## Background
We make toys under contract for a large toy company, which reopens our price every year. It wants a musical hopping puppy for young children: switched on, the puppy plays tunes, flashes lights and hops along the floor by itself. It needs no steering and no remote control. It is a cheap product, sold in volume, so parts, labour and rejects all count.

## Goals
- Hop forward on smooth hard floors, at least 1.5 hops a second and 1 m a minute.
- Look lively: more than the driven feet should move.
- Play tunes and flash lights while it hops, with one on/off control that a child can work.
- Run for at least one hour on a set of cells.
- Stand by itself when switched off.

## Constraints
- Volume: 100,000 a year.
- Size: standing at rest, it fits a carton 145 mm long, 125 mm wide and 165 mm high inside.
- Mass: 300 g at most, with cells.
- Supply: nominal 4.5 V from replaceable household cells, as in the buyer's other sound toys.
- Colours: coral red body and ears; white head, legs and tail; blue collar.
- Pull test: 70 N on anything a child can grip, including ears, tail and feet. Nothing may come off.
- Falls: from 850 mm on to a hard floor, without letting the cells out.
- The cell compartment opens only with a tool, and its fastener stays with the toy or its cover.
- A child will hold the legs while the toy runs. This must neither break the drive nor overheat it.
- Indoor use, dry.

## Design

## What a hop asks of a cheap motor
A hop needs a short, hard push; a small motor gives a weak, steady one. A crank on the legs would move the feet about 11 mm in half a turn. At 1.8 turns a second that takes 0.28 s, with a peak near 60 mm/s, enough to raise the toy by 0.2 mm. It would shuffle.

So the motor stores energy first. A snail cam lifts a lever against a spring, then lets it drop off a step, and the spring kicks both hind legs backward together. The spring pulls 11 N cocked and 3.3 N after the kick, and shortens by 6.3 mm: 7.15 N × 6.3 mm = 45 mJ a hop. Cocked, it acts 19.6 mm from the hip and gives 0.22 N m. Where the toes meet the floor, 37 mm from the hip, that is 6 N against a weight of about 2.3 N.

## Feet that grip one way
The legs swing 20°, which moves the toes 10.7 mm. Plain rubber feet would drag the toy back while the cam draws them forward again. Each toe therefore has a 12.5 mm wheel with a TPU tyre and a 24-tooth ratchet: it locks in the kick and rolls in the return. Two pawls half a tooth apart offer a tooth every 7.5°, or 0.8 mm at the tread. One pawl would double that, out of a 10.7 mm stroke.

The front legs are undriven and swing 8° each way. The ears hang on pivots and can be lifted 25°. Both are free to move with the hop, at no cost in motors.

## Fitting cells and drive between the hips
The body is about 60 mm wide, but recesses for the hind legs leave 43.4 mm between their inner walls. Three AA cells side by side need 43.5 mm before any tray. Three AAA cells fit a tray 34.8 mm wide in the belly and give the 4.5 V.

A size 130 brushed motor, laid across the body, takes 37 mm with shaft and terminals. That leaves 6.4 mm for two case walls and for cam and lever, which take 5.2 mm alone. The motor lies lengthwise instead and drives a crown gear. It sits well back, as do the cells, to balance the head.

## Torque from motor to cam
The train is 26/10 × (36/10)³ = 121 to 1. At 13,000 rpm the cam turns 107 times a minute. The motor's 0.7 mN m, less a third for friction, gives 0.7 × 121 × 2/3 = 56 mN m at the cam. I estimate the need at 27 mN m greased and 45 dry, to be tested.

If a child holds the legs, a face clutch on the output gear slips. Its ten teeth have 45° flanks at 3.6 mm mean radius, under 15.6 N when lifted: 15.6 × 3.6 × 1.2 = about 67 mN m greased. Dry, I estimate 95. Both lie above the need and below the 115 mN m that the motor could give at 0.75 A, well before it stalls. A resettable fuse is to protect the motor as well; it is not in the model yet.

At 95 mN m the last mesh carries 95/9 = 10.6 N. With the clutch lifted, 2.5 mm of tooth width still meets, so the ten-tooth pinion sees 10.6/(2.5 × 0.5 × 0.28) = 30 MPa, about half the yield of acetal.

## Stopping the kick
The lever lands on a 12 mm rubber pad, which may give up to 8° past the kick. The pad's stud stands on a plinth that bridges the motor's pocket. A steel rock shaft, 7 mm round in the gear case and 6 mm hexagonal at both ends, carries the kick to the legs. Their tapered sockets grip it without lash when new; creep of the ABS is to be tested.

## Shells that draw along the hinge pins
A body split into top and bottom would need side cores for every hip, shoulder and stop slot. Split left and right, it has these bores and slots in the direction of draw. Tail, chest tag, gearbox and tray are trapped at the seam. The head splits front and back, so speaker slots and switch are in one shell and the face in the other.

At 100,000 a year the plastic pieces are injection moulded, each in its own colour, with 1° of draft on the skins. Shells and legs are ABS, with walls of 1.7 and about 1.5 mm. The head's ABS is translucent, so three LEDs on the board light the face from behind. Gears, gear case and lever are acetal, which runs well on steel pins; the cam is PA6, so that the hardest rubbing pair is of unlike plastics. The two shafts are cold-headed steel, and the cell contacts stamped brass.

## Ears, tail and door against a child's hands
Pulled with 70 N at its lower screw, 37 mm from the pivot, an ear loads its tab with 2.6 N m. The hollow tab, 7.6 by 11.2 mm, has a section modulus of 103 mm³: 25 MPa, where ABS yields near 40. A pull at the ear's tip, 48 mm out, makes it 33 MPa, before any notch. The tail has a 10.4 mm square flange behind a 7.2 mm hole.

The battery door hooks two tabs over ledges in the shells and closes with one M2 screw. Ribs between the cells back the tabs in a fall. The screw's thread cannot fall back through the door's narrow hole. It runs in a brass insert, since a tapping screw would wear the plastic at each change of cells.

## Leads through the neck
Battery and motor each send two 1 mm leads through the hollow neck to the board in the head. Moulded combs pinch them clear of gears and seam. The battery's plug is larger than the motor's and the speaker's, so it cannot enter their sockets. A slide switch in the positive lead is the only control.

## Building it up
Gearbox, tray, legs, ears and the back of the head are built on the bench. Legs go on the body shells; tray, tail, tag and cocked gearbox go in the left shell. The right shell closes over them with six screws, and the legs are pressed home on the rock shaft. The collar drops on the neck, the leads are plugged in, and the head closes round the neck's groove with four screws. Everything but the cemented, soldered and pressed pieces can be opened again.

## Check against the brief
- **Hop rate, 1.5 a second:** the cam gives 1.8 kicks a second by calculation at the motor's rated speed, and each should lift the toy a little, as the last paragraph shows; to be tested, on tired cells too.
- **Speed, 1 m a minute:** 10.7 mm × 107 = 1.15 m without slip, but the toes will slip as they kick, and 1.4 mm a hop uses up the margin; to be tested. If it falls short, the tyres must grip better or the cam turn faster.
- **Lively look:** ears and front legs are free to move too; how far a hop swings them is to be tested.
- **Tunes, lights, one control:** one slide switch is the only control; whether a young child can work it is to be tested. The layout has a loudspeaker and a board with holes for three LEDs, but the board's electronic parts are not drawn and must be designed before release; loudness and brightness to be tested.
- **One hour of play:** about 0.4 A from AAA cells; to be tested.
- **Standing unpowered:** to be tested. With the legs cocked it has heel pegs, toe wheels and front paws on the floor; if it stops with them kicked back, only wheels and paws.
- **Size:** met, 130 × 112 × 150 mm at rest, in a carton of 145 × 125 × 165 mm. Lifted ears span about 135 mm, so it is packed with them hanging.
- **Mass, 300 g:** budgeted at 230 g; the pieces' volumes point nearer 270 g. To be weighed.
- **4.5 V and colours:** met, by three 1.5 V cells and pieces moulded in the colours asked.
- **Pull of 70 N:** in the ear's plane the tabs stay below yield by calculation; notches, and a pull forward or back on the tab's two halves, must be worked out before release. A wheel pulled sideways may open the toe by an estimated 0.7 mm, with its pin 1.3 mm deep. All grips, cemented face pieces included, to be tested.
- **Falls:** to be tested.
- **Tool and captive fastener:** met; the screw needs a screwdriver, and its 2 mm thread stays behind the door's 1.65 mm hole.
- **Held legs:** the clutch slips before the motor stalls, by calculation; heating to be tested.
- **Indoor use, dry:** the toy has no seals, and needs none for this.
- **Price:** not costed. The 43 tapping screws are many for a cheap toy; they serve strength and rework, but their number stays open. Parts and labour must be costed, and snaps or cement tried in their place, first in legs and ears.

The weakest point of the play is height. The toes stand only 9.6 mm ahead of the hip, so just 1.6 N of the 6 N points down. The kick is long and flat, and depends on the floor's grip. That split holds only if the floor grips with the other 5.8 N, which no smooth floor does under so light a toy. The toes slip instead, and press down harder: with the hip 35.4 mm up and friction as high as 1, by 220/(35.4 × 1 + 9.6) = 4.9 N, and by more where the floor is slippery. The toy weighs 2.3 N as budgeted and 2.6 N at 270 g, so the kick does lift it, but only until the toe wheels' axles, 29 mm lower than the hip, pass under it, 18° on. The height of the hop is to be tried on smooth floors; if it is too low, the toe wheels must move further ahead of the hip before release. How far is to be worked out with a redrawn foot, since slot, pin, pawls and toe screw must go along with the wheel, and the longer foot must still blend into the thigh. The model does not have this change yet: its toes still stand 9.6 mm ahead.

design.py (build123d, millimetres) builds the pieces and their assembly, and ends with product, the parts list, where each made piece names the folder of its shop programs. Part 1 of 3:

FILE: design.py
"""Musical hopping toy puppy. One motor turns a snail cam, which cocks both hind legs against a spring and lets them kick."""
import math
from functools import cache

from build123d import *


# Body, leg and drive pieces are drawn in the side frame: x forward, y up, z out of the dog's right flank.
# Head pieces are drawn in the head frame: x to the dog's left, y up the head's seam, z out of the face.
NECK_AT, NECK_TILT = (83, 0, 77.5), 11
SIDE = Plane.XZ.location
HEAD = Pos(NECK_AT) * Rot(0, NECK_TILT, 0) * Plane.YZ.location

# Mouldings
WALL, THIN, RIB = 1.7, 1.5, 1.2  # body and head; legs and ears; ribs
DRAFT, PIN_DRAFT = 1, 0.6
LIP_H, LIP_IN, LIP_GAP = 1.1, 0.8, 0.1  # stepped lip of the seams
FAR = 45  # beyond every skin

# Skins. A rim row is x, y and how full the skin rises from there (2: an ellipse, 3: full).
BODY_RIM = [(78, 88.5, 2), (64.5, 81, 2.1), (51.5, 71.8, 2.2), (43, 66, 2.2), (34, 61, 2.2), (22, 57, 2.2), (13, 52, 2.3), (7, 43, 2.4), (6, 33, 2.6),
            (9.3, 21, 2.8), (18.3, 9.4, 2.8), (31, 5.6, 2.7), (45, 5.8, 2.7), (59, 10.2, 2.6), (76, 18.2, 2.6), (95, 29.4, 2.5), (105.9, 40.4, 2.6),
            (109.3, 54, 2.8), (109.8, 68, 2.7), (105, 81, 2.4), (91, 88, 2)]
BODY_CROWN, BODY_HALF = (46, 37.5), 30
HIP_RECESS = [(58, 9), (65, 19), (67.8, 28), (67.8, 36), (64.6, 45), (58.5, 51), (51, 53.8), (42, 55.6), (29, 52), (19, 43), (14, 31), (11, 19), (16, 4), (40, 2)]
SHOULDER_RECESS = [(96, 11), (104, 26), (107, 41), (106.5, 50), (102.5, 55.2), (97, 57.6), (90, 58.8), (83.5, 58.3), (77.3, 55.3), (73.1, 49.3), (71.9, 42), (73.4, 32), (77.3, 21), (83, 11)]
HIP_FLOOR, SHOULDER_FLOOR, HIP_BLEND, SHOULDER_BLEND = 23.4, 17, 2, 1.4
RUMP_FLATS = [(25, 35, 13, 18, -4.1, 1.3), (45, 53, 11, 7, -3.7, 1.2)]  # the hip's recess runs out into rump and back; rows as for the face's swellings
NECK_TOP = -5.3  # the body's top, below the head's origin

# Half the head's rim, from under the neck to the top: x, y, fullness of the face, fullness of the back
HEAD_RIM = [(0, -7, 3.2, 2), (13, -4, 3.3, 2), (25, 3.3, 3.4, 2), (33.3, 17, 3, 2.2), (35.8, 33, 2.5, 2.4), (34.3, 48, 2.4, 2.4), (27.3, 61, 2.5, 2.3), (15, 70, 2.45, 2.2), (0, 72.6, 2.4, 2.1)]
FACE_CROWN, FACE_DEPTH = (0, 26.5), 34
BACK_CROWN, BACK_DEPTH = (0, 36), 35.7
HEAD_FLOOR = 0.6
# Swellings of the face, each on both sides: x, y, half width, half height, rise, steepness
FEATURES = [(0, 25, 11.5, 7.8, 5.3, 1.7),  # muzzle
            (5.5, 21.3, 5, 3.5, 1.3, 1.4),  # lips
            (20, 17, 10, 9, 2.2, 1),  # cheeks
            (19.3, 33.2, 8.5, 10, -1.6, 2),  # eye sockets
            (18, 27, 6, 4.5, -1.3, 1.3),  # under the eyes
            (0, 15.5, 12, 3, -1.2, 1.2),  # mouth
            (0, 8, 12, 6, 1.9, 1),  # chin
            (11.5, 9.5, 2.8, 6.5, -1.4, 1),  # folds between chin and cheeks
            (0, -1, 20, 2.6, -2.8, 1)]  # throat

LEG_SEAM, COVER_FACE = 28, 24  # hind leg: where shell and cover meet, and the cover's flat face
THIGH_RIM = [(36, 10.5, 2.2), (47, 15, 2.2), (58, 24, 2.3), (64.7, 34, 2.3), (63, 44, 2.3), (58, 49.2, 2.2), (51, 51.4, 2.1), (41, 50, 2.1), (30.2, 42.8, 2.1), (23.6, 33, 2.1), (22.3, 24, 2.2), (26, 14.7, 2.2)]
THIGH_CROWN, THIGH_DEPTH = (45, 31.5), 14.5
FOOT_RIM = [(40, 19.2, 3), (28, 18, 3), (22, 13.8, 3.2), (21, 9, 3.4), (26.5, 4.7, 3.8), (37, 2.2, 4), (48, 0.5, 4), (57.6, 1.3, 4), (61.1, 7, 4), (59.2, 14, 3.6), (52, 18, 2.8)]
FOOT_CROWN, FOOT_DEPTH, ANKLE_BLEND = (45, 8.5), 13.6, 2.5
HIND_TOES = [([(55.6, 14), (55.7, 9), (54.8, 3.6)], 2.8), ([(57.6, 14.4), (59.4, 9.6), (58.9, 4.6)], 1.3)]  # path and radius of each crease

# Limb rows: y, x from, x to, depth behind the seam, depth before it
FRONT_LEG = [(-3, 81.6, 109.3, 7, 10.4), (2, 81.3, 109.3, 7, 10.6), (5, 81, 108.6, 7, 10.5), (8, 80.5, 106.5, 7, 10), (10, 80.2, 101.5, 6.9, 9), (12.5, 79.8, 98.5, 6.8, 8.4),
             (17, 79, 97.2, 6.7, 8), (25, 77.6, 95.6, 6.6, 7.8), (32, 76.6, 95.1, 6.5, 7.8), (39, 74.4, 97.2, 6.4, 8.2), (45, 73.7, 98.4, 6.2, 8.4), (51, 76.2, 96.6, 5.4, 7.2), (56.3, 86.5, 86.5, 0, 0)]
PAW_SEAM, LEG_SPLAY, SOLE_R = 29, 6.3, 1.4  # the front leg's seam at the floor, how it leans in, and the sole's round edge
FRONT_TOES = [[(102.6, 7.6), (104, 4.6), (104.6, 0.8)], [(105.6, 7.6), (107.2, 4.6), (107.8, 0.8)]]
EAR = [(11.8, 48.6, 48.6, 0, 0), (16, 43.5, 54.2, 11, 13.8), (22, 42.2, 55.7, 14.8, 18.3), (30.5, 40.6, 55.4, 17, 19.7), (42, 37.8, 52.7, 17.7, 15.8), (50, 35.2, 49.4, 17.2, 11.8), (56, 33.3, 46.2, 14.7, 9.3), (61.8, 36.6, 36.6, 0, 0)]

# Screw joints: tapping screws 2 mm, each in a well of one half and a spigoted boss of the other
SCREW_D, LONG_SCREW, SHORT_SCREW = 2, 8, 6
WELL_D, WELL_BOSS_D, SEAT = 4.05, 6.2, 2.4
BOSS_D, PILOT_D, CLEAR_D, SPIGOT_D, SPIGOT_H = 4.4, 1.6, 2.3, 3.5, 0.9
WASHER_SCREW_D, WASHER_SCREW_L, WASHER_D, WASHER_PILOT_D = 2.6, 6, 8, 2.05  # they retain legs, stop pad and kick spring
BODY_SCREWS = [(60.5, 72.7, 125), (35.4, 57.2, 118), (11, 37.8, 172), (14.5, 20.3, 210), (100.2, 62.4, 60), (100.2, 43.6, 335)]  # x, y, way to the wall
HEAD_SCREWS = [(17.6, 63, 55), (-17.6, 63, 125), (22, 7.4, 305), (-22, 7.4, 235)]
EAR_SCREWS = [(39.9, 55), (48.6, 24.4)]
HIND_SCREWS, TOE_SCREW_WAY = [(55, 42), (31, 29), (33, 10), (51.6, 14.1)], 78  # the last one shuts the toe on the wheel's pin
FRONT_SCREWS = [(92.6, 41), (90, 7)]

# Neck: a post on the body carries the collar, and the head closes round its groove
POST_R, GROOVE_R, FLANGE_R, NECK_BORE_R = 13.6, 10.6, 13, 8.9
GROOVE_LOW, GROOVE_HIGH, POST_TOP, KEY_HALF = 0.5, 2.6, 4.3, 1.5
# Collar rim, half of it from the nape to the throat: x, z; it flares toward its point over the chest
COLLAR_RIM = [(0, -23.2), (11.5, -20.2), (20.3, -11), (24, 2.5), (22, 15.5), (14.3, 26.3), (0, 30.2)]
COLLAR_TOP, COLLAR_FLARE, COLLAR_WALL, COLLAR_EDGE = -0.3, 2.2, 1.4, 1.4
COLLAR_HEM = [(4, -5.25), (14, -6), (23, -8.2), (29, -10.7), (34, -13.2)]  # z, y of its lower edge
EYELET_AT, EYELET_D, EYELET_HOLE, EYELET_W = (-2, -25), 5, 2.4, 3.2  # y, z

# Tail: a ball of lobes; chest tag: a bone. Each has a flanged stem that the body's seam traps.
TAIL_AT, TAIL_WAY, TAIL_RISE, RUMP_R, TAIL_SEAT_R = (13.3, 52.3), 131, 4.7, 22.5, 8.6
TAIL_CORE_R, LOBE_R, LOBE_OUT, TAIL_ROOM_R = 9.6, 6, 5.3, 8.3
LOBES = [(0, 1), (50, 6), (97, 8)]  # angle from the tail's axis, lobes round it
TAIL_PEG_AT, TAIL_PEG_D = (4.2, 5.6), 2
TAG_AT, TAG_WAY, TAG_THICK = (109, 51), -8, 3.2
BONE_KNOB_R, BONE_KNOBS, BONE_BAR = 3.1, (14.6, 5.4), 6.5
TAIL_STEM, TAG_STEM, STEM_L, STEM_LEDGE, STEM_FLANGE = 3.5, 2.6, 3, 1.7, 2  # half widths, length, and the flange's overhang and thickness

# Face
EYE_AT, EYE_SEAT, EYE_YAW, EYE_SIZE, EYE_CURVE, EYE_THICK = (19.3, 33.5), 27, 27, (11, 14), 16, 2.8
WHITE_AT, WHITE_SIZE, WHITE_SUNK = (20.7, 33.4), (15.6, 17.6), 0.9  # the sunk oval round each eye
NOSE_RIM = [(0, 22.6, 1.7), (3.2, 24.6, 2.1), (5.3, 28.2, 3), (3.6, 30.2, 3.2), (0, 30.6, 3.2), (-3.6, 30.2, 3.2), (-5.3, 28.2, 3), (-3.2, 24.6, 2.1)]
NOSE_AT, NOSE_SEAT, NOSE_DEPTH = (0, 27.2), 37.3, 4.4
TONGUE_RIM = [(0, 9.6, 3.4), (3.4, 10.8, 3), (4.7, 14.2, 2.8), (3.8, 17, 2.4), (0, 17.5, 2.2), (-3.8, 17, 2.4), (-4.7, 14.2, 2.8), (-3.4, 10.8, 3)]
TONGUE_AT, TONGUE_SEAT, TONGUE_DEPTH = (0, 13), 32.7, 4.3
PEG_D, PEG_L, GLUE_GAP = 3.4, 4, 0.05

# Ears swing on pins inside the head; the slot's two faces stop the tab
EAR_PIVOT, EAR_SWING, EAR_FLAP = (25.2, 53.6), 25, 5  # a hand lifts an ear to its stop, a hop by 5 degrees
TAB_WAY, TAB_L, TAB_W, TAB_HALF, TAB_WALL, EAR_PIN_D, EAR_PIN_L = 6, 12, 7.6, 5.6, 2.2, 6.4, 3.5  # for a pull of 70 N on the ear
EAR_GROOVE = 0.25  # along the seam, on each half
EAR_WEBS, TAB_ROOT = (40, -35), 6.4  # they tie the upper screw's boss to the far wall, and the tab to that boss

# Back of the head
GRILLE_Y, GRILLE_PITCH, GRILLE_W, GRILLE_LENGTHS = 28.8, 4.1, 1.4, (14.4, 16.6, 19.2, 16.6, 14.4)
NICHE_FLOOR, NICHE_MOUTH = (6.9, 4.7, 12.4, -22.5), (10.4, 3.7, 17.6, -33.5)  # half width, y from, y to, z
NICHE_BLEND, GRILLE_BLEND = 3, 0.4  # of the niche's upper edge, and round each slot
KNOB_Y, KNOB_W, KNOB_H, KNOB_FACE, KNOB_RIBS = 8.3, 7.4, 6, -27.3, 5
KNOB_FLANGE, SWITCH_TRAVEL, KNOB_OVERRUN = (16.6, 7.4, 1), 4, 0.5
SPEAKER_AT, SPEAKER_SEAT = (0, 32.5), -29.3
FOAM_T, FOAM_SQUEEZED, FOAM_W = 2, 1.35, 3  # the ring between seat and speaker
CLAMP_SCREW_X, CLAMP_EAR = 19, -24
BOARD_Z, BOARD_T, BOARD_HALF, BOARD_LOW, BOARD_HIGH, BOARD_CORNER = -11.7, 1.6, 18, 4.8, 34, 2
BOARD_SCREWS = [(x, y) for y in (7.6, 20) for x in (-14.5, 14.5)]  # the lower two take a push on the knob
SOCKETS = {"battery": (-11.5, 14.1), "motor": (11.5, 13.6), "speaker": (0, 30)}
LEDS, LED_PITCH, LED_HOLE_D = {"blue": (-12.5, 30.3), "red": (-6.8, 30.3), "green": (12.5, 30.3)}, 2.54, 0.9  # 3 mm lamps that point at the face

# Legs. Each turns on a stub; its peg runs in a slot of the shell, whose ends stop it, and a washer screw in the peg retains it.
HIP, KICK, OVERCOCK, OVERKICK = (46.5, 35.4), 20, 3, 8  # the slot lets the leg go this far past cam and pad
HIP_STUB_D, HIP_STUB_END, HIP_HUB_END = 10.4, 20.6, 34
ROCK_D, ROCK_HALF, ROCK_POINT, ROCK_COLLAR_D, ROCK_COLLAR = 7, 32, 1.7, 9, (11.6, 12.6)  # the rock shaft is round where it runs in the gear case
HEX, HEX_FIT, FUNNEL_L, FUNNEL_ANGLE = 6, 0.1, 2.4, 16  # its ends are pushed tight into the legs' tapered sockets, whose floors set the legs' end play; a six-sided funnel turns each leg into line
SHOULDER, SHOULDER_SWING = (86, 45), 8
SHOULDER_STUB_D, SHOULDER_STUB_END = 5.8, 13.3
STOP_PEG_D, HIP_PEG, SHOULDER_PEG = 5.2, (11.5, -15), (9, -100)  # radius and way from the pivot
RUN, END_PLAY = 0.2, 0.15  # of a moulded journal
WHEEL_D, WHEEL_X, TYRE = 12.5, 56.1, (29.9, 34)
WHEEL_AT = (WHEEL_X, WHEEL_D / 2)
RATCHET_TEETH, RATCHET_ROOT, RATCHET_TIP, RATCHET_FROM = 24, 2.95, 3.5, 26.5  # two pawls, half a tooth apart, catch it every 7.5 degrees
PAWL_AT, PAWL_TIP_WAY, PAWL_T, PAWL_GAP, PAWL_LIFT, PAWL_RIDE = (47.3, 6.6), 128, 1.6, 0.05, 9, 2.1  # the short pawl stands half way up a tooth
PAWL_PIN_D, PAWL_HUB_D, PAWL_HEAD = 2.6, 5.2, 1.5
PAWL_BOB, PAWL_BOB_R, PAWL_STOP_D = (4.2, 94), 2, 1.6  # radius and way from the pivot
PIN_D, WHEEL_PIN_L, WHEEL_PIN_FROM = 2, 12, 25.1
HEEL_X, HEEL_T, HEEL_W, HEEL_WAY = 27.8, 1.8, 3.4, 82

# Battery bay for three AAA cells (IEC R03: 10.5 x 44.5 at most)
BAY_AT, BAY_TILT = (47.2, 18.4), 9
CELL_PITCH, CELL_AXIS, CELL_L, CELL_D, CELL_ROOM = 10.75, 2.7, 44.3, 10.3, 10.7
BAY_HALF_L, TRAY_HALF_L, TRAY_HALF_W, TRAY_TOP, TRAY_WALL = 24.1, 25.4, 17.4, 9.4, 1.3
RAIL_HALF_L, RAIL_OUT, RAIL_T = 12, 19.4, 1.4
CONTACT_T, CONTACT_W, CONTACT_FROM, CONTACT_TO, DOVETAIL = 0.3, 9, 0.3, 5.6, 0.9  # flat plates in dovetail slots, wholly inside the tray's walls
LUG_W, LUG_TOP, LUG_HOLE_D, LUG_ROOM = 3.2, 10.6, 1, 1.2  # a lug stands free in a window of the tray's top
BARB, BARB_FROM, BARB_TO = 0.3, 2.4, 3.8  # on both edges of each contact
CELL_SPRING_D, CELL_SPRING_WIRE, CELL_SPRING_FREE = 3.4, 0.3, 6
CELL_SPRING_L = 2 * (BAY_HALF_L - CONTACT_T) - CELL_L
DOOR_SCREW_X, DOOR_LUG_HALF = 30.2, 3.4
DOOR_TAB_Z, DOOR_TAB_L, DOOR_TAB_W = -2, 2.4, 5.2  # two tabs hook over a flat ledge of each shell
DOOR_EDGE_Z, DOOR_TILT, DOOR_DRAW = -7, 8, 1.8  # the door swings out about its rear edge, and is drawn forward off the ledges
DOOR_RIB, DOOR_LEDGE_FROM = 1, 3  # a rib between the cells backs each tab, so that the door stays shut in a fall; the ledge starts clear of the seam's lip
CAPTIVE_L, CAPTIVE_THREAD, CAPTIVE_NECK_D, CAPTIVE_HOLE_D = 8, 3, 1.4, 1.65  # M2; its thread is turned through the door's narrow hole once, and then can't fall back
DOOR_SEAT, DOOR_FLOOR, DOOR_BOSS_TOP, INSERT_D, INSERT_L = -2, 1.2, 2.4, 3, 4  # undone, the thread draws back into the door's boss
NOTCH = 1.4  # the gap before the door, in which it swings out before it comes off its tabs; a ledge of the tray and a wall of the door shut it off from the contacts

# Gearbox, 2.6 x 3.6 x 3.6 x 3.6 = 121 to 1; gears, clutch, bores, cam and lever's nose are greased. The cam turns 110 times a minute and asks 27 mN m, or 45 if dry
MODULE, PINION_TEETH, CROWN_TEETH, WHEEL_TEETH, SHIFT, BACKLASH = 0.5, 10, 26, 36, 0.3, 0.06
MOTOR_TILT, MOTOR_OVER_HIP, CROWN_AHEAD, SECOND_WAY = 28, 12.3, 11.5, 32
CAM_AT = (63.5, 44.3)
CASE_HALF, CASE_ROOM, CASE_WALL, GEAR_ROOM_R, CROWN_ROOM_R = 11.5, 10.15, 1.3, 9.9, 8.2
CASE_SCREWS = [(36.8, 31.5), (78.2, 41.8), (70.5, 66.2)]
CASE_PEGS, CASE_PEG_D, CASE_PEG_L = [(24.3, 33.1), (76.5, 52)], 3, 3
GEAR_PIN_L, GEAR_BORE, HUB_D, GEAR_FACE, OUTPUT_FACE, PINION_L = 20, 2.12, 4, 2.2, 3, 6.5
SECOND_Z, THIRD_Z, OUTPUT_Z = -7.6, -4.3, 1.2
CROWN_LEVELS = (-8.3, -4.55, -3.3, -2.2, 1.5)  # pinion's end, disc, root and tip of the teeth, hub's end
CROWN_FLANKS = [(6.3, 0.48, 0.19), (7.4, 0.83, 0.08)]  # radius, half a tooth at its root and at its tip
MOTOR_PINION_L = 6  # pressed on until the flat punch meets the shaft's end
CLUTCH_TEETH, CLUTCH_R, CLUTCH_TOOTH, CLUTCH_FROM, CLUTCH_HALVES = 10, 4.6, 0.7, -1.7, (14.2, 3.3)  # half a tooth at root and tip, in degrees: flanks of 45
CLUTCH_SPRING_D, CLUTCH_SPRING_WIRE, CLUTCH_SPRING_FREE = 7.4, 0.7, 9.3  # 13.3 N, 15.6 N lifted: the clutch slips at 70 mN m, or 95 if dry
SHAFT_D, SHAFT_FROM, SHAFT_COLLAR_D, SHAFT_COLLAR, SHAFT_PLAY = 3, -9.9, 7.5, (8.6, 9.6), 0.15
SHAFT_BODY_D, ANVIL_D = 4, 1.9  # clutch hub and cam are pressed up to the body's shoulders; a pin through the left case backs the shaft meanwhile
PRESS = 0.08  # interference on steel; a knurl adds 0.1

# Cam, lever and kick spring lie on the gearbox's right face
CAM_FROM, CAM_TO, CAM_RISE, CAM_DWELL, CAM_EASE = 11.8, 14.9, 285, 30, 0.6  # the rise eases as the spring's pull grows
FOLLOWER_ARM, FOLLOWER_OPEN, NOSE_R, LEVER_TO, LEVER_HUB_D = 16, 38, 1.2, 15.5, 11.6
SPRING_ARM, SPRING_ARM_WAY, EYE_R, EYE_HOLE_D, ARM_W = 20, 100, 2.5, 1.8, 3.6
STOP_ARM, STOP_ARM_WAY, STOP_FACE, STOP_LEVELS = 13.5, 197, 4, (13.1, 17)  # its face runs this far off the hip, and strikes with 80 N if the feet are free
PAD_D, PAD_STUD_D, PAD_FILLET, STUD_D, STUD_TOP = 12, 6, 0.6, 4.6, 18.2  # two studs: the pad's (50 Shore A) and the spring's anchor
PLINTH, PLINTH_TOP = (-14, -1), 12.8  # under the pad's stud it bridges the motor's pocket from wall to wall
KICK_SPRING_D, KICK_SPRING_WIRE, KICK_SPRING_FREE, KICK_SPRING_Z = 6.4, 0.7, 15.6, 14.8

# Combs pinch the leads
COMB_TOOTH, COMB_L, COMB_H = 1, 2.4, 2.2
CASE_COMBS = [((27, 41), 28), ((69, 57.5), 20)]  # for the motor's pair, on the gearbox's left face: place and way
TRAY_COMB_X, TRAY_COMB_FLOOR = 14, 8  # for the black lead, in a groove of the tray's top
CHEST_COMB, CHEST_COMB_FLOOR, NECK_COMB_Y, NECK_COMB_FLOOR = ((94, 52), 105), 8, 1.5, 6.4  # in the left shell, open toward its seam

# Bought units
MOTOR_D, MOTOR_FLATS, MOTOR_L, MOTOR_CAP, MOTOR_TABS = 20.1, 15.1, 25, 5, 3  # size 130
MOTOR_SHAFT_D, MOTOR_SHAFT_L, MOTOR_BOSS_D, MOTOR_BOSS_H, MOTOR_TAB_X = 2, 9, 6.1, 1.6, 6.6
KNURL_RIDGES, KNURL_H = 12, 0.08  # on the motor's shaft
SPEAKER_D, SPEAKER_H, SPEAKER_RIM, SPEAKER_RIM_H, SPEAKER_TRAY, SPEAKER_FLOOR, SPEAKER_CUP, SPEAKER_VENT = 28, 5, 2, 0.6, 2.6, 22, 13.5, 2.2
SWITCH_SIZE, SWITCH_LEVER, SWITCH_PINS = (12.7, 6.9, 8), (4, 3, 4), (-4.7, 0, 4.7)
PH, XH = ((5.9, 4.5, 6), (4.8, 3.3, 6.5), 2, 0.75), ((7.4, 5.75, 7), (5.8, 4.1, 7.5), 2.5, 1)  # JST, two ways: socket, plug, pitch and hole
CONNECTORS, SOCKET_FLOOR = {"battery": XH, "motor": PH, "speaker": PH}, 1.5  # the battery's plug is too large for the other sockets
WIRE_D = 1  # 28 AWG


def polar(r, angle, at=(0, 0)):
    return at[0] + r * math.cos(math.radians(angle)), at[1] + r * math.sin(math.radians(angle))


def bearing(a, b):
    return math.degrees(math.atan2(b[1] - a[1], b[0] - a[0]))


def lean(height, draft=DRAFT):
    return abs(height) * math.tan(math.radians(draft))


def pin(at, tip, root, d, draft=PIN_DRAFT):
    """A boss or a cored hole along z: d across at its tip, wider by the draft at its root."""
    place, length = Plane((*at, tip), x_dir=(1, 0, 0), z_dir=(0, 0, root - tip)), abs(root - tip)
    return Solid.make_cone(d / 2, d / 2 + lean(length, draft), length, place) if draft else Solid.make_cylinder(d / 2, length, place)


def taper(a, b):
    """The flat-faced solid between two polygons."""
    sides = [(a[k - 1], a[k], b[k], b[k - 1]) for k in range(len(a))]
    return Solid(Shell([Face(Wire.make_polygon(points)) for points in (a, b, *sides)]))


def corners(x0, x1, y0, y1, z, grow=0):
    return [(x0 - grow, y0 - grow, z), (x1 + grow, y0 - grow, z), (x1 + grow, y1 + grow, z), (x0 - grow, y1 + grow, z)]


def block(x0, x1, y0, y1, tip, root, draft=DRAFT):
    """A rib or a pocket along z, of these sizes at its tip."""
    return taper(corners(x0, x1, y0, y1, tip), corners(x0, x1, y0, y1, root, lean(root - tip, draft)))


def ring(points):
    """The smooth closed curve through the points, in two halves."""
    half = len(points) // 2
    way = lambda k: ((points[k + 1] - points[k - 1]) * 8 - (points[k + 2] - points[k - 2])) / 12
    return Wire([Edge.make_spline((points * 2)[k:k + half + 1], [way(k), way(half - k)], parameters=list(range(half + 1)), scale=False) for k in (0, half)])


def loop(rim, inset=0, count=48):
    """Points at even steps round the smooth outline through rim, moved in by inset."""
    curve = Edge.make_spline([Vector(*row) for row in rim], periodic=True)
    steps = [k / count for k in range(count)]
    return [curve @ s + Vector(-(curve % s).Y, (curve % s).X).normalized() * inset for s in steps]


def outline(rim, z, inset=0):
    return ring([Vector(p.X, p.Y, z) for p in loop(rim, inset)])


def plate(rim, tip, root, inset=0, draft=DRAFT):
    """The outline from tip to root, moved in by inset at its tip."""
    return Solid.make_loft([outline(rim, tip, inset), outline(rim, root, inset - lean(root - tip, draft))], ruled=True)


def quarter(angle, fullness):
    """A point of the unit superellipse."""
    c, s = math.cos(math.radians(angle)), math.sin(math.radians(angle))
    size = (abs(c) ** fullness + abs(s) ** fullness) ** (1 / fullness)
    return c / size, s / size


def level(points):
    z = sum(p.Z for p in points) / len(points)
    return [Vector(p.X, p.Y, z) for p in points]


def dome(rim, crown, depth, inset=0, swellings=(), around=48, rings=13):
    """A skin that rises along z from its rim to its crown; with inset, the room inside it."""
    edge, sections = loop(rim, inset, around), []
    for k in range(rings):
        points = []
        for p in edge:
            r, h = quarter(88.5 * k / (rings - 1), p.Z)
            r *= 1 - lean(h)
            x, y = crown[0] + r * (p.X - crown[0]), crown[1] + r * (p.Y - crown[1])
            swell = 0
            for sx, sy, wide, high, rise, steep in swellings:
                shrink = math.copysign(inset / 2, rise)
                swell += sum(rise * math.exp(-((((x - u) / (wide - shrink)) ** 2 + ((y - sy) / (high - shrink)) ** 2) ** steep)) for u in {sx, -sx})
            points.append(Vector(x, y, h * (depth - inset + swell)))
        sections.append(points)
    return Solid.make_loft([ring(points) for points in (*sections[:-1], level(sections[-1]))])


def blend(xs, values, x):
    """The smooth curve through the values, which never overshoots them."""
    rates = [(b - a) / (v - u) for a, b, u, v in zip(values, values[1:], xs, xs[1:])]
    slopes = [1.3 * rates[0], *(2 * p * q / (p + q) if p * q > 0 else 0 for p, q in zip(rates, rates[1:])), 1.3 * rates[-1]]
    k = max(i for i in range(len(rates)) if i == 0 or xs[i] <= x)
    h = xs[k + 1] - xs[k]
    t = (x - xs[k]) / h
    return (1 + 2 * t) * (1 - t) ** 2 * values[k] + t * (1 - t) ** 2 * h * slopes[k] + t * t * (3 - 2 * t) * values[k + 1] + t * t * (t - 1) * h * slopes[k + 1]


def limb(rows, fullness, inset=0, seam=lambda y: 0, around=28, rings=30):
    """A skin along y through rows; a row without size is a round end. With inset, the room inside it."""
    ys = [r[0] for r in rows]
    middles, squares = [(r[1] + r[2]) / 2 for r in rows], [[((r[2] - r[1]) / 2) ** 2 for r in rows], [r[3] ** 2 for r in rows], [r[4] ** 2 for r in rows]]

    def point(y, angle):
        half, behind, before = (math.sqrt(max(blend(ys, s, y), 0)) for s in squares)
        c, s = quarter(angle, fullness)
        return Vector(blend(ys, middles, y) + half * c, y, seam(y) + s * (before if s > 0 else behind))

    fine = [ys[0] + (ys[-1] - ys[0]) * (1 - 0.9994 * math.cos(math.pi * k / 400)) / 2 for k in range(401)]
    run = [0]
    for a, b in zip(fine, fine[1:]):
        run.append(run[-1] + max((point(b, t) - point(a, t)).length for t in (0, 90, 180, 270)))
    levels, meridians = [blend(run, fine, run[-1] * k / (rings - 1)) for k in range(rings)], []
    for angle in (360 * i / around - 135 for i in range(around)):
        normal = lambda y: (point(y + 0.01, angle) - point(y - 0.01, angle)).cross(point(y, angle + 1) - point(y, angle - 1)).normalized()
        meridians.append(list(zip(*(point(y, angle) - normal(y) * inset for y in levels))))
    levels = [sum(column) / around for column in zip(*(m[1] for m in meridians))]
    return Solid.make_loft([ring([Vector(blend(y, x, at), at, blend(y, z, at)) for x, y, z in meridians]) for at in (levels[1:-1] if inset else levels)])


def crease(skin, path, radius=1.3, depth=0.6):
    """The cutter of a groove between two toes: deep in its middle, running out at its ends."""
    hits = [max(skin.find_intersection_points(Axis((x, y, 0), (0, 0, 1))), key=lambda hit: hit[0].Z) for x, y in path]
    arc = Edge.make_three_point_arc(*(p + n * lift for (p, n), lift in zip(hits, (radius + 0.1, radius - depth, radius + 0.1))))
    return Solid.sweep(Face(Wire.make_circle(radius, Plane(arc @ 0, z_dir=arc % 0))), arc)


def above(y, z=0):
    """All that lies over the height y, with draft along z from the seam at z."""
    return taper(corners(-150, 150, y + lean(5), 150, z - 5), corners(-150, 150, y - lean(FAR), 150, z + FAR))


def below(y, z=0):
    return above(-y, z).mirror(Plane.XZ)


def leg_seam(y):
    return PAW_SEAM - y * math.tan(math.radians(LEG_SPLAY))


def mirrored(part, about=Plane.XY):
    with BuildPart() as other:
        add(part)
        mirror(about=about, mode=Mode.REPLACE)
    return other.part


def facing(at, way):
    """A frame at a point of the side outline, with y along the way."""
    return Pos(*at) * Rot(0, 0, way - 90)


def lead_in(at, z, way, d, size=0.3):
    """The chamfer at the mouth z of a hole that opens toward way."""
    return Solid.make_cone(d / 2 - size / 2, d / 2 + 1.2 * size, 1.7 * size, Plane((*at, z - way * 1.5 * size), x_dir=(1, 0, 0), z_dir=(0, 0, way)))


def well(at, way, seam=0):
    """Well, clearance hole and spigot seat of a screw whose head lies toward way."""
    return [pin(at, seam + way * SEAT, seam + way * FAR, WELL_D, 0.5), pin(at, seam, seam + way * 2 * SEAT, CLEAR_D, 0),
            pin(at, seam + way * (SPIGOT_H + 0.1), seam - way, SPIGOT_D + 0.12, 3)]


def spigot(at, way, seam=0):
    return pin(at, seam + way * SPIGOT_H, seam - way * 0.5, SPIGOT_D, 3)


def pilot(at, way, seat, length, d=PILOT_D):
    """The cored hole for a screw of that length whose head bears at seat."""
    return pin(at, seat - way * (length + 0.7), seat + way, d - 0.15)


def tied_boss(x, y, to_wall, d, root, draft=PIN_DRAFT):
    """A boss from the seam to the skin, with the web that ties it to the nearest wall."""
    return [pin((x, y), -math.copysign(1, root), root, d, draft), Pos(x, y) * Rot(0, 0, to_wall) * block(0, 12, -0.3 * d, 0.3 * d, -math.copysign(1, root), root, draft)]


def comb(slots, floor, way=1):
    """Teeth that stand along z with a slot between each two, which narrows toward its floor and pinches a lead along y."""
    pitch = COMB_TOOTH + WIRE_D
    return [Pos(pitch * (k - slots / 2), 0) * block(-COMB_TOOTH / 2, COMB_TOOTH / 2, -COMB_L / 2, COMB_L / 2, floor + way * COMB_H, floor, 2) for k in range(slots + 1)]


def tongue(rim):
    """The lip that stands out of one shell's seam, into the rebate of the other."""
    return plate(rim, 0.1 - LIP_H, 0.3, LIP_IN + LIP_GAP) - plate(rim, 1, -2, WALL - 0.05)


# Frames and places that follow from the sizes
NECK = facing((NECK_AT[0], NECK_AT[2]), 90 - NECK_TILT)
BAY = facing(BAY_AT, 90 + BAY_TILT)
TRAY = BAY * Rot(-90, 0, 0)  # x along the cells, y to the dog's left, z up from the tray's rim
TAIL, TAG = facing(TAIL_AT, TAIL_WAY), facing(TAG_AT, TAG_WAY)
LEG_PLANE = Plane((0, 0, PAW_SEAM), x_dir=(1, 0, 0), z_dir=(0, *polar(1, 90 - LEG_SPLAY)))
EYE = Pos(*EYE_AT, EYE_SEAT)
EYE_PLANE = Plane.XY.rotated((0, EYE_YAW, 0))
MOTOR_AT = polar(MOTOR_OVER_HIP, MOTOR_TILT + 90, HIP)
MOTOR = Pos(*MOTOR_AT) * Rot(0, 0, MOTOR_TILT)  # x along the shaft from the can's front
CENTRES = MODULE * (PINION_TEETH + WHEEL_TEETH) / 2
CROWN_AT = polar(CROWN_AHEAD, MOTOR_TILT, MOTOR_AT)
SECOND_AT = polar(CENTRES, SECOND_WAY, CROWN_AT)
THIRD_AT = polar(CENTRES, bearing(SECOND_AT, CAM_AT) + math.degrees(math.acos(math.dist(SECOND_AT, CAM_AT) / 2 / CENTRES)), SECOND_AT)
FOLLOWER_WAY = bearing(HIP, CAM_AT) + FOLLOWER_OPEN
FOLLOWER_AT = polar(FOLLOWER_ARM, FOLLOWER_WAY, HIP)
CAM_HIGH = math.dist(FOLLOWER_AT, CAM_AT) - NOSE_R
CAM_LOW = math.dist(polar(FOLLOWER_ARM, FOLLOWER_WAY - KICK - OVERKICK, HIP), CAM_AT) - NOSE_R  # the pad has room to take the blow before the nose meets the cam
PAD_AT = polar(STOP_FACE + PAD_D / 2, STOP_ARM_WAY - KICK - 90, polar(STOP_ARM, STOP_ARM_WAY - KICK, HIP))
ANCHOR_AT, HOOK_AT = CASE_SCREWS[2], polar(SPRING_ARM, SPRING_ARM_WAY, HIP)
SPRING_WAY = bearing(HOOK_AT, ANCHOR_AT)
KICK_SPRING_L = math.dist(HOOK_AT, ANCHOR_AT) - EYE_R - STUD_D / 2
HIP_PEG_AT, SHOULDER_PEG_AT = polar(*HIP_PEG, HIP), polar(*SHOULDER_PEG, SHOULDER)
MOTOR_PINION_FROM = MOTOR_SHAFT_L - MOTOR_PINION_L
PAWL_LEVELS = (RATCHET_FROM, RATCHET_FROM + PAWL_T + PAWL_GAP)
HIP_PEG_END, SHOULDER_PEG_END = HIP_FLOOR - WALL - END_PLAY, SHOULDER_FLOOR - WALL - END_PLAY
SPEAKER_FRONT = SPEAKER_SEAT + FOAM_SQUEEZED
SWITCH_TOP = BOARD_Z - SWITCH_SIZE[2]
DOOR_PARTING = DOOR_TAB_Z + 0.6


# ---------------------------------------------------------------- body

@cache
def body_dome(inset):
    return dome(BODY_RIM, BODY_CROWN, BODY_HALF, inset, RUMP_FLATS, around=64, rings=16)


@cache
def body_form(inset):
    """The right half of the body with its flat top and the recesses for both legs, whose walls blend into the skin; with inset, the room inside it."""
    with BuildPart() as form:
        add(body_dome(inset))
        add(NECK * above(NECK_TOP - inset), mode=Mode.SUBTRACT)
        for rim, floor, draft, radius in ((HIP_RECESS, HIP_FLOOR, 8, HIP_BLEND), (SHOULDER_RECESS, SHOULDER_FLOOR, 3, SHOULDER_BLEND)):
            add(plate(rim, floor - inset, FAR, -inset, draft), mode=Mode.SUBTRACT)
            if not inset:
                fillet(form.edges(Select.NEW).filter_by(lambda edge: (edge @ 0.5).Z > floor + 0.1), radius)
    return form.part


def turned_about_y(profile):
    return Solid.revolve(Face(Wire.make_polygon(profile)), 360, Axis.Y)


def neck_post():
    with BuildPart() as post:
        add(turned_about_y([(0, NECK_TOP - 1), (POST_R, NECK_TOP - 1), (POST_R, GROOVE_LOW - 0.2), (GROOVE_R, GROOVE_LOW), (GROOVE_R, GROOVE_HIGH),
                            (FLANGE_R, GROOVE_HIGH + 0.15), (FLANGE_R, POST_TOP - 0.3), (NECK_BORE_R - 1, POST_TOP), (0, POST_TOP)]))
        add(block(GROOVE_R - 1, FLANGE_R - 0.4, 0, GROOVE_HIGH + 0.6, KEY_HALF, -1, 0))  # keys the head
        add(block(POST_R - 1, POST_R + 1.5, NECK_TOP - 1, -1, KEY_HALF, -1, 0))  # keys the collar
        split(bisect_by=Plane.XY)
    return post.part


def rump(grow, draft):
    """The cylinder in the tail's frame on which tail and body meet."""
    return pin((0, 0.1 - RUMP_R), FAR / 3, -1, 2 * (RUMP_R + grow - lean(FAR / 3, draft)), draft)


def tail_seat():
    # A low pad on the rump, which closes the gap under the tail
    with BuildPart() as seat:
        add(turned_about_y([(0, -5), (TAIL_SEAT_R, -5), (TAIL_SEAT_R, 1), (0, 1)]))
        add(rump(-0.05, DRAFT), mode=Mode.INTERSECT)
        split(bisect_by=Plane.XY)
    return TAIL * seat.part


def stem_hole(half):
    return block(-half - 0.08, half + 0.08, -STEM_L - 1, 3, half + 0.08, -1, 0)


@cache
def body_openings():
    """What opens to the seam: the way for the leads through the neck, the battery door, and the stems of tail and tag."""
    wide = POST_R - WALL
    bore = turned_about_y([(0, NECK_TOP - 4), (wide, NECK_TOP - 4), (wide, GROOVE_LOW - 2), (NECK_BORE_R, GROOVE_LOW - 1.8), (NECK_BORE_R, POST_TOP + 3), (0, POST_TOP + 3)])
    door = block(-TRAY_HALF_L - 0.1, TRAY_HALF_L + NOTCH, -18, TRAY_TOP + 0.2, TRAY_HALF_W + 0.15, -1, 0.7)
    lug = block(0, DOOR_SCREW_X + DOOR_LUG_HALF + NOTCH, -12, 3, DOOR_LUG_HALF + 0.15, -1)
    return [NECK * bore, BAY * (door + lug), TAIL * stem_hole(TAIL_STEM), TAG * stem_hole(TAG_STEM)]


def body_fittings():
    """What stands inside both shells: bearings of hip and shoulder, posts for the gearbox, the socket for the tray's rail, the ledge for the door's tab, and the seats of tail and tag."""
    seat = lambda half: block(-half - STEM_LEDGE - 0.7, half + STEM_LEDGE + 0.7, END_PLAY - STEM_L, 3, -1, 14, PIN_DRAFT)
    return [pin(HIP, HIP_STUB_END + 0.2, FAR, HIP_STUB_D + 3), pin(SHOULDER, SHOULDER_STUB_END + END_PLAY, FAR, SHOULDER_STUB_D + 3.2),
            *(pin(at, CASE_HALF + 0.03, FAR, CASE_PEG_D + 2.4) for at in CASE_PEGS),
            BAY * block(-RAIL_HALF_L - RIB, RAIL_HALF_L + RIB, -RIB, RAIL_T + RIB, TRAY_HALF_W + 0.3, FAR),
            BAY * block(-FAR, -TRAY_HALF_L, -20, DOOR_TAB_Z - RUN, DOOR_LEDGE_FROM, TRAY_HALF_W, PIN_DRAFT), TAIL * seat(TAIL_STEM), TAG * seat(TAG_STEM)]


def peg_slot(pivot, peg, forward, back, floor):
    """The slot in a recess's floor whose ends stop a leg's peg, so many degrees forward and back."""
    radius, way = peg
    short = math.degrees(RUN / radius)
    with BuildPart() as slot:
        with BuildSketch(Plane.XY.offset(floor + 1)):
            SlotArc(Edge.make_three_point_arc(*(polar(radius, way + turn, pivot) for turn in (short - back, (forward - back) / 2, forward - short))), STOP_PEG_D + 2 * RUN)
        extrude(amount=-WALL - 1.5)
    return slot.part


def body_bores():
    return [pin(HIP, HIP_STUB_END, HIP_FLOOR + 1, HIP_STUB_D + RUN), lead_in(HIP, HIP_FLOOR, 1, HIP_STUB_D + RUN + 0.1), peg_slot(HIP, HIP_PEG, OVERCOCK, KICK + OVERKICK, HIP_FLOOR),
            pin(SHOULDER, SHOULDER_STUB_END, SHOULDER_FLOOR + 1, SHOULDER_STUB_D + RUN), lead_in(SHOULDER, SHOULDER_FLOOR, 1, SHOULDER_STUB_D + RUN + 0.1),
            peg_slot(SHOULDER, SHOULDER_PEG, SHOULDER_SWING, SHOULDER_SWING, SHOULDER_FLOOR),
            *(pin(at, floor, CASE_HALF - 1, CASE_PEG_D + 0.04, 0.5) for at, floor in zip(CASE_PEGS, (HIP_FLOOR - 2 * WALL, SHOULDER_FLOOR - WALL - 0.3))), *(lead_in(at, CASE_HALF, -1, CASE_PEG_D + 0.2) for at in CASE_PEGS),
            BAY * block(-RAIL_HALF_L - 0.08, RAIL_HALF_L + 0.08, -0.05, RAIL_T + 0.05, RAIL_OUT + 0.15, TRAY_HALF_W, 2)]


@cache
def make_right_body_shell():
    with BuildPart() as room:
        add(body_form(WALL))
        add(plate(BODY_RIM, LIP_H, -1, LIP_IN) - NECK * above(NECK_TOP - WALL - 0.3))  # rebate
        add([*body_fittings(), *(s for row in BODY_SCREWS for s in tied_boss(*row, WELL_BOSS_D, FAR, 0.5))], mode=Mode.SUBTRACT)
    with BuildPart() as shell:
        add([body_form(0), tail_seat()])
        add(room.part, mode=Mode.SUBTRACT)
        add(NECK * neck_post())
        add([*body_openings(), *body_bores(), *(s for row in BODY_SCREWS for s in well(row[:2], 1))], mode=Mode.SUBTRACT)
    return shell.part


def raised_comb(slots, floor, root):
    """A comb on a rib that rises from the level root."""
    half, thick = (slots * (COMB_TOOTH + WIRE_D) + COMB_TOOTH) / 2 + 0.15, COMB_L / 2 + 0.15
    return [block(-half, half, -thick, thick, floor, root), *comb(slots, floor, math.copysign(1, floor - root))]


@cache
def make_left_body_shell():
    with BuildPart() as room:
        add(body_form(WALL))
        add([*body_fittings(), *(s for row in BODY_SCREWS for s in tied_boss(*row, BOSS_D, FAR, 0.5))], mode=Mode.SUBTRACT)
    with BuildPart() as lip:  # it stops short of the bosses and openings
        add(tongue(BODY_RIM))
        add([NECK * above(NECK_TOP - WALL - 0.6), *(pin(polar(2.5, row[2], row), -2, 2, 10, 0) for row in BODY_SCREWS), *(pin(at, -2, 2, 2 * half + 7.8, 0) for at, half in ((TAIL_AT, TAIL_STEM), (TAG_AT, TAG_STEM))),
             BAY * block(-TRAY_HALF_L - 4, DOOR_SCREW_X + 7, -20, 5, -2, 2, 0)], mode=Mode.SUBTRACT)
    with BuildPart() as shell:
        add([body_form(0), tail_seat()])
        add(room.part, mode=Mode.SUBTRACT)
        add([NECK * neck_post(), *lip.solids(), *(spigot(row[:2], -1) for row in BODY_SCREWS)])
        add([*body_openings(), *body_bores(), *(pilot(row[:2], -1, -SEAT, LONG_SCREW + 4) for row in BODY_SCREWS)], mode=Mode.SUBTRACT)
        add([facing(*CHEST_COMB) * s for s in raised_comb(2, CHEST_COMB_FLOOR, SHOULDER_FLOOR - WALL / 2)])
        add([NECK * Pos(0, NECK_COMB_Y) * s for s in raised_comb(4, NECK_COMB_FLOOR, NECK_BORE_R + 0.3)])
        mirror(about=Plane.XY, mode=Mode.REPLACE)
    return shell.part


BAY_FACE = BAY_HALF_L - CONTACT_T
CONTACTS = [(CELL_PITCH, CONTACT_W), (-CELL_PITCH / 2, CELL_PITCH + CONTACT_W)]  # middle and width of end and link contact in the front wall; the rear wall has them turned round


def contact_slot(wide):
    """The dovetail in the front wall, open to the rim; its flanks hold a plate against the wall."""
    half = lambda x: wide / 2 + 0.02 + x - BAY_FACE
    lip = BAY_HALF_L - DOVETAIL - 0.4
    with BuildPart() as slot:
        with BuildSketch(Plane.XY.offset(CONTACT_TO)):
            Polygon((lip, -half(lip)), (BAY_HALF_L, -half(BAY_HALF_L)), (BAY_HALF_L, half(BAY_HALF_L)), (lip, half(lip)), align=None)
        extrude(amount=-CONTACT_TO - 1, taper=-PIN_DRAFT)
    return slot.part


def lug_window(turn):
    half = LUG_W / 2 + LUG_ROOM
    return Rot(0, 0, turn) * block(BAY_FACE - LUG_ROOM, TRAY_HALF_L + 1, CELL_PITCH - half, CELL_PITCH + half, CONTACT_TO - 0.2, TRAY_TOP + 1)


def troughs(grow=0):
    """Room for the cells, with draft at both ends."""
    end = BAY_HALF_L - DOVETAIL - 0.2 + grow
    with BuildPart() as room:
        with BuildSketch(Plane.YZ):
            with Locations((0, CELL_AXIS)), GridLocations(CELL_PITCH, 1, 3, 1):
                Circle(CELL_ROOM / 2 + grow)
        extrude(amount=BAY_HALF_L, both=True)
        add(block(-end, end, -FAR, FAR, TRAY_TOP, -CELL_D), mode=Mode.INTERSECT)
    return room.part


def make_battery_tray():
    inner, side, taper_in = BAY_HALF_L - DOVETAIL, CELL_PITCH + CELL_ROOM / 2, lean(TRAY_TOP, 0.6)
    boss_top, ledge = TRAY_TOP - 0.7, TRAY_HALF_L + NOTCH - 0.1
    with BuildPart() as tray:
        add(block(taper_in - TRAY_HALF_L, TRAY_HALF_L - taper_in, taper_in - TRAY_HALF_W, TRAY_HALF_W - taper_in, TRAY_TOP, 0, 0.6))
        add(block(-RAIL_HALF_L, RAIL_HALF_L, -RAIL_OUT, RAIL_OUT, RAIL_T, 0, 0))
        add(block(TRAY_HALF_L - 1, ledge, -TRAY_HALF_W, TRAY_HALF_W, RAIL_T, 0, 0))  # roofs the notch
        add(pin((DOOR_SCREW_X, 0), boss_top, DOOR_BOSS_TOP, 2 * INSERT_D))
        add([block(TRAY_HALF_L - 1, far, -1.2, 1.2, boss_top, low, PIN_DRAFT) for far, low in ((ledge - 0.1, RAIL_T), (DOOR_SCREW_X - 2, DOOR_BOSS_TOP))])
        add(block(-inner, inner, -side, side, CELL_AXIS + 2.4, -1), mode=Mode.SUBTRACT)
        add(troughs(), mode=Mode.SUBTRACT)
        with BuildSketch(Plane.YZ):  # grooves between the cells keep the wall even
            with Locations((0, TRAY_TOP)), GridLocations(CELL_PITCH, 1, 2, 1):
                RegularPolygon(2.3, 4)
        extrude(amount=inner - 1.6, both=True, mode=Mode.SUBTRACT)
        add([Pos(x, -CELL_PITCH / 2) * Rot(0, 0, 90) * s for x in (-TRAY_COMB_X, TRAY_COMB_X) for s in raised_comb(1, TRAY_COMB_FLOOR, TRAY_COMB_FLOOR - 1)])
        add([Rot(0, 0, turn) * Pos(0, y) * contact_slot(wide) for turn in (0, 180) for y, wide in CONTACTS], mode=Mode.SUBTRACT)
        add([lug_window(turn) for turn in (0, 180)], mode=Mode.SUBTRACT)
        add([pin((DOOR_SCREW_X, 0), DOOR_BOSS_TOP + INSERT_L + 1, 0, INSERT_D - 0.1), lead_in((DOOR_SCREW_X, 0), DOOR_BOSS_TOP, -1, INSERT_D)], mode=Mode.SUBTRACT)
    return tray.part


def door_outline(inset=0, top=0):
    """The prism that cuts the door out of the belly; it has draft both ways from the level of the tabs."""
    with BuildPart() as prism:
        with BuildSketch(Plane.XY.offset(DOOR_PARTING)) as plan:
            Rectangle(2 * (TRAY_HALF_L - inset), 2 * (TRAY_HALF_W - inset))
            with Locations((DOOR_SCREW_X / 2, 0)):
                SlotCenterToCenter(DOOR_SCREW_X, 2 * (DOOR_LUG_HALF - inset))
        extrude(amount=-FAR, taper=PIN_DRAFT)
        extrude(plan.sketch, amount=top - DOOR_PARTING, taper=DRAFT)
    return prism.part

def make_battery_door():
    belly, at = [TRAY.inverse() * body_dome(inset) for inset in (0, WALL)], (DOOR_SCREW_X, 0)
    top, inner = DOOR_TAB_Z + WALL, (DOOR_RIB - CELL_PITCH) / 2
    with BuildPart() as room:
        add(belly[1])
        add([block(x - RIB / 2, x + RIB / 2, -FAR, FAR, CELL_AXIS - CELL_D / 2 - 0.2, -20) for x in (-RAIL_HALF_L, RAIL_HALF_L)], mode=Mode.SUBTRACT)  # hold the cells
        add([block(-FAR, end, inner - wide, inner, top, -20, PIN_DRAFT) for end, wide in ((FAR, DOOR_RIB), (WALL - TRAY_HALF_L, DOOR_TAB_W))], mode=Mode.SUBTRACT)  # rib and the tab's post
        add(block(TRAY_HALF_L - TRAY_WALL, FAR, -FAR, FAR, 1, -20), mode=Mode.SUBTRACT)  # the front wall meets the tray's rim, and shuts the bay off from the notch
    with BuildPart() as door:
        add(belly[0])
        add(door_outline(), mode=Mode.INTERSECT)
        add(room.part, mode=Mode.SUBTRACT)
        add(block(-TRAY_HALF_L - DOOR_TAB_L, 1 - TRAY_HALF_L, inner - DOOR_TAB_W + 0.1, inner - 0.1, top, DOOR_TAB_Z, 0))
        mirror(about=Plane.XZ)
        add(pin(at, DOOR_BOSS_TOP, -0.5, BOSS_D + 1))
        add([pin(at, DOOR_SEAT, -20, WELL_D), pin(at, 1, -3, CAPTIVE_HOLE_D, 0), pin(at, DOOR_SEAT + DOOR_FLOOR, DOOR_BOSS_TOP + 1, CLEAR_D)], mode=Mode.SUBTRACT)
    return door.part


LUG_HOLE_AT = (CONTACT_T, 0, LUG_TOP - LUG_W / 2)


def contact(wide, lug):
    """A flat plate, drawn from the face that the cell touches. Its barbs dig into the flanks of its slot; an end contact has a solder lug."""
    with BuildPart() as blank:
        with BuildSketch(Plane.YZ):
            with Locations((0, (CONTACT_FROM + CONTACT_TO) / 2)):
                RectangleRounded(wide, CONTACT_TO - CONTACT_FROM, CONTACT_T)
            Polygon((-wide / 2 - BARB, BARB_FROM), (wide / 2 + BARB, BARB_FROM), (wide / 2, BARB_TO), (-wide / 2, BARB_TO), align=None)
            if lug:
                SlotCenterPoint((0, CONTACT_TO + 1), LUG_HOLE_AT[1:], LUG_W)
                with Locations(LUG_HOLE_AT[1:]):
                    Circle(LUG_HOLE_D / 2, mode=Mode.SUBTRACT)
        extrude(amount=CONTACT_T)
    return blank.part


def make_link_contact():
    return contact(CELL_PITCH + CONTACT_W, lug=False)


def make_end_contact():
    return contact(CONTACT_W, lug=True)


def coil(outer, wire, length):
    with BuildPart() as spring:
        with BuildSketch():
            Circle(outer / 2)
            Circle(outer / 2 - wire, mode=Mode.SUBTRACT)
        extrude(amount=length)
    return spring.part


def make_cell_spring():
    return coil(CELL_SPRING_D, CELL_SPRING_WIRE, CELL_SPRING_L)


def make_collar():
    """Drawn with z up the neck and y toward the nape."""
    half = [(x, -z, 0) for x, z in COLLAR_RIM]
    top = [(-x, y, 0) for x, y, _ in half] + half[-2:0:-1]
    low = COLLAR_HEM[-1][1] - 0.5
    hem = [(x * 1.07, y * 1.015 - COLLAR_FLARE * (y < 0) * (y / half[-1][1]) ** 4, 0) for x, y, _ in top]

    def between(z, inset):
        share = (COLLAR_TOP - z) / (COLLAR_TOP - low)
        return outline([(a[0] + (b[0] - a[0]) * share, a[1] + (b[1] - a[1]) * share, 0) for a, b in zip(top, hem)], z, inset)

    with BuildPart(Plane.YZ) as eyelet:
        with Locations((-EYELET_AT[1], EYELET_AT[0])):
            Cylinder(EYELET_D / 2, EYELET_W)
            fillet(eyelet.edges().filter_by(GeomType.CIRCLE), 0.8)
            Hole(EYELET_HOLE / 2)
    with BuildPart() as collar:
        add(Solid.make_loft([*(between(*polar(COLLAR_EDGE, -turn, (COLLAR_TOP - COLLAR_EDGE, COLLAR_EDGE))) for turn in range(0, 91, 18)), between(low, 0)], ruled=True))
        add(Solid.make_loft([between(COLLAR_TOP - COLLAR_WALL, COLLAR_WALL), between(low - 1, COLLAR_WALL)], ruled=True), mode=Mode.SUBTRACT)
        with BuildSketch(Plane.YZ):
            with BuildLine():
                edge = Spline(*((-z, y) for z, y in COLLAR_HEM))
                Polyline(edge @ 0, (FAR, COLLAR_HEM[0][1]), (FAR, -20), ((edge @ 1).X, -20), edge @ 1)
            make_face()
        extrude(amount=FAR, both=True, mode=Mode.SUBTRACT)
        add([pin((0, 0), NECK_TOP + 0.05, COLLAR_TOP - 0.5, 2 * POST_R + 3), pin((0, 0), HEAD_FLOOR - 0.08, COLLAR_TOP - 0.6, 2 * POST_R + 2.8)])  # hub between body and head
        add(eyelet.part)
        add([pin((0, 0), HEAD_FLOOR, NECK_TOP - 1, 2 * POST_R + 0.15), block(-KEY_HALF - 0.1, KEY_HALF + 0.1, -POST_R - 3, 0, -0.9, NECK_TOP - 1)], mode=Mode.SUBTRACT)
    return collar.part


def stem(half, both):
    """Stem and flange below y = 0, as they lie in the body's seam, on one or both sides of it."""
    wide = half + STEM_LEDGE
    draft = 0 if both else PIN_DRAFT
    return [block(-half, half, -STEM_L - 0.5, 1, half, -half * both, draft), block(-wide, wide, -STEM_L - STEM_FLANGE, -STEM_L, wide, -wide * both, draft)]


def make_tail_half():
    """Two of it, one turned about the tail's axis y, peg into each other."""
    middle = Vector(0, TAIL_RISE, 0)
    with BuildPart() as room:
        add(Solid.make_sphere(TAIL_ROOM_R, Plane(middle, x_dir=(0, 0, -1), z_dir=(1, 0, 0))))
        add([rump(THIN + 0.3, PIN_DRAFT), *(pin((side * TAIL_PEG_AT[0], TAIL_PEG_AT[1]), -1, FAR, 4.2) for side in (1, -1))], mode=Mode.SUBTRACT)
    with BuildPart() as tail:
        add(Solid.make_sphere(TAIL_CORE_R, Plane(middle, x_dir=(0, 0, -1), z_dir=(0, 1, 0))))
        for down, count in LOBES:
            for k in range(count // 2 + 1):
                way = Vector(0, 1, 0).rotate(Axis.Z, -down).rotate(Axis.Y, -360 * k / count)
                add(Solid.make_sphere(LOBE_R, Plane(middle + way * LOBE_OUT, x_dir=-way, z_dir=way.cross(Vector(1, 2, 3)))))
        split(bisect_by=Plane.XY)
        add([rump(0, -DRAFT), room.part], mode=Mode.SUBTRACT)
        add([*stem(TAIL_STEM, both=False), pin(TAIL_PEG_AT, -2.8, 0.5, TAIL_PEG_D - GLUE_GAP, 0)])
        add(pin((-TAIL_PEG_AT[0], TAIL_PEG_AT[1]), 3.2, -1, TAIL_PEG_D, 0), mode=Mode.SUBTRACT)
    return tail.part


def make_chest_tag():
    """A bone, drawn with x across the chest and z out of it."""
    with BuildPart() as tag:
        with BuildSketch() as bone:
            Rectangle(BONE_KNOBS[0], BONE_BAR)
            with GridLocations(*BONE_KNOBS, 2, 2):
                Circle(BONE_KNOB_R)
            fillet(bone.vertices().filter_by(lambda v: abs(v.Y) < 0.01 or abs(abs(v.Y) - BONE_BAR / 2) < 0.01), 0.8)
        extrude(amount=TAG_THICK)
        fillet(tag.faces().sort_by(Axis.Z)[-1].edges(), 1.1)
        add([Rot(0, 0, 90) * Rot(90, 0, 0) * s for s in stem(TAG_STEM, both=True)])
        add(pin((0, 0), TAG_THICK - 2, -STEM_L - STEM_FLANGE - 1, TAG_STEM), mode=Mode.SUBTRACT)
    return tag.part


# ---------------------------------------------------------------- head

def head_rim(column):
    half = [(row[0], row[1], row[column]) for row in HEAD_RIM]
    return half + [(-x, y, n) for x, y, n in half[-2:0:-1]]


@cache
def head_form(front, inset):
    """The face or the back of the head, both rising along +z; with inset, the room inside it."""
    with BuildPart() as form:
        add(dome(head_rim(2), FACE_CROWN, FACE_DEPTH, inset, FEATURES, rings=28) if front else dome(head_rim(3), BACK_CROWN, BACK_DEPTH, inset))
        add(below(HEAD_FLOOR + inset), mode=Mode.SUBTRACT)
    return form.part


def both_sides(*shapes):
    return [s for shape in shapes for s in (shape, shape.mirror(Plane.YZ))]


def ear_slot(grow=0):
    def fan(z):
        half = TAB_W / 2 + grow - lean(z)
        low, high = polar(half, TAB_WAY - 90, EAR_PIVOT), polar(half, TAB_WAY + EAR_SWING + 90, EAR_PIVOT)
        return [(*p, z) for p in (low, polar(TAB_L, TAB_WAY, low), polar(TAB_L, TAB_WAY + EAR_SWING, high), high)]

    return taper(fan(-2), fan(TAB_HALF + 0.25 + grow))


@cache
def head_openings(front):
    """What opens to the seam: the hole round the neck's groove, and the slots in which the ears' tabs swing."""
    neck = turned_about_y([(0, -2), (GROOVE_R + 0.1, -2), (GROOVE_R + 0.1, 4), (0, 4)])
    if front:
        neck += block(-KEY_HALF - 0.08, KEY_HALF + 0.08, -2, 4, FLANGE_R - 0.2, 0, 0)
    return [neck, *both_sides(ear_slot())]


def ear_sockets():
    """Tubes for the ears' pins, cored down to the wall."""
    with BuildPart() as tube:
        add([Pos(0, 0, TAB_HALF + 1.2) * s for s in tied_boss(*EAR_PIVOT, 25, EAR_PIN_D + 3.2, FAR, DRAFT)])
        add(pin(EAR_PIVOT, FAR, 0, EAR_PIN_D + 0.05 - 2 * lean(FAR - TAB_HALF - EAR_PIN_L), DRAFT), mode=Mode.SUBTRACT)
    return both_sides(tube.part)


def ear_bores():
    return both_sides(lead_in(EAR_PIVOT, TAB_HALF + 0.2, -1, EAR_PIN_D + RUN))


def oval(at, size, z, grow=0):
    return Wire([Edge.make_ellipse(size[1] / 2 + grow, size[0] / 2 + grow, Plane((*at, z), x_dir=(0, 1, 0), z_dir=(0, 0, 1)))])


def eye_hollow(wall):
    """The white of each eye, sunk in the skin, and the seat of the eye in it; with wall, the pad behind both."""
    low, high = EYE_SEAT - 12, EYE_SEAT + 12
    with BuildPart() as white:
        add(Solid.make_loft([oval(WHITE_AT, WHITE_SIZE, z, wall + (z - EYE_SEAT) * math.tan(math.radians(5))) for z in (low, high)], ruled=True))
        add(Pos(0, 0, -WHITE_SUNK) * head_form(True, wall), mode=Mode.SUBTRACT)
    with BuildPart() as seat:
        add(Solid.make_loft([oval(EYE_AT, EYE_SIZE, z, wall / 2 + GLUE_GAP + lean(z - low, PIN_DRAFT)) for z in (low, high)], ruled=True))
        split(bisect_by=Plane(EYE * EYE_PLANE.offset(-wall).location))
    return both_sides(white.part, seat.part)


def face_pegs():
    """Place and seat of eyes, nose and tongue."""
    return [(EYE_AT, EYE_SEAT), ((-EYE_AT[0], EYE_AT[1]), EYE_SEAT), (NOSE_AT, NOSE_SEAT), (TONGUE_AT, TONGUE_SEAT)]
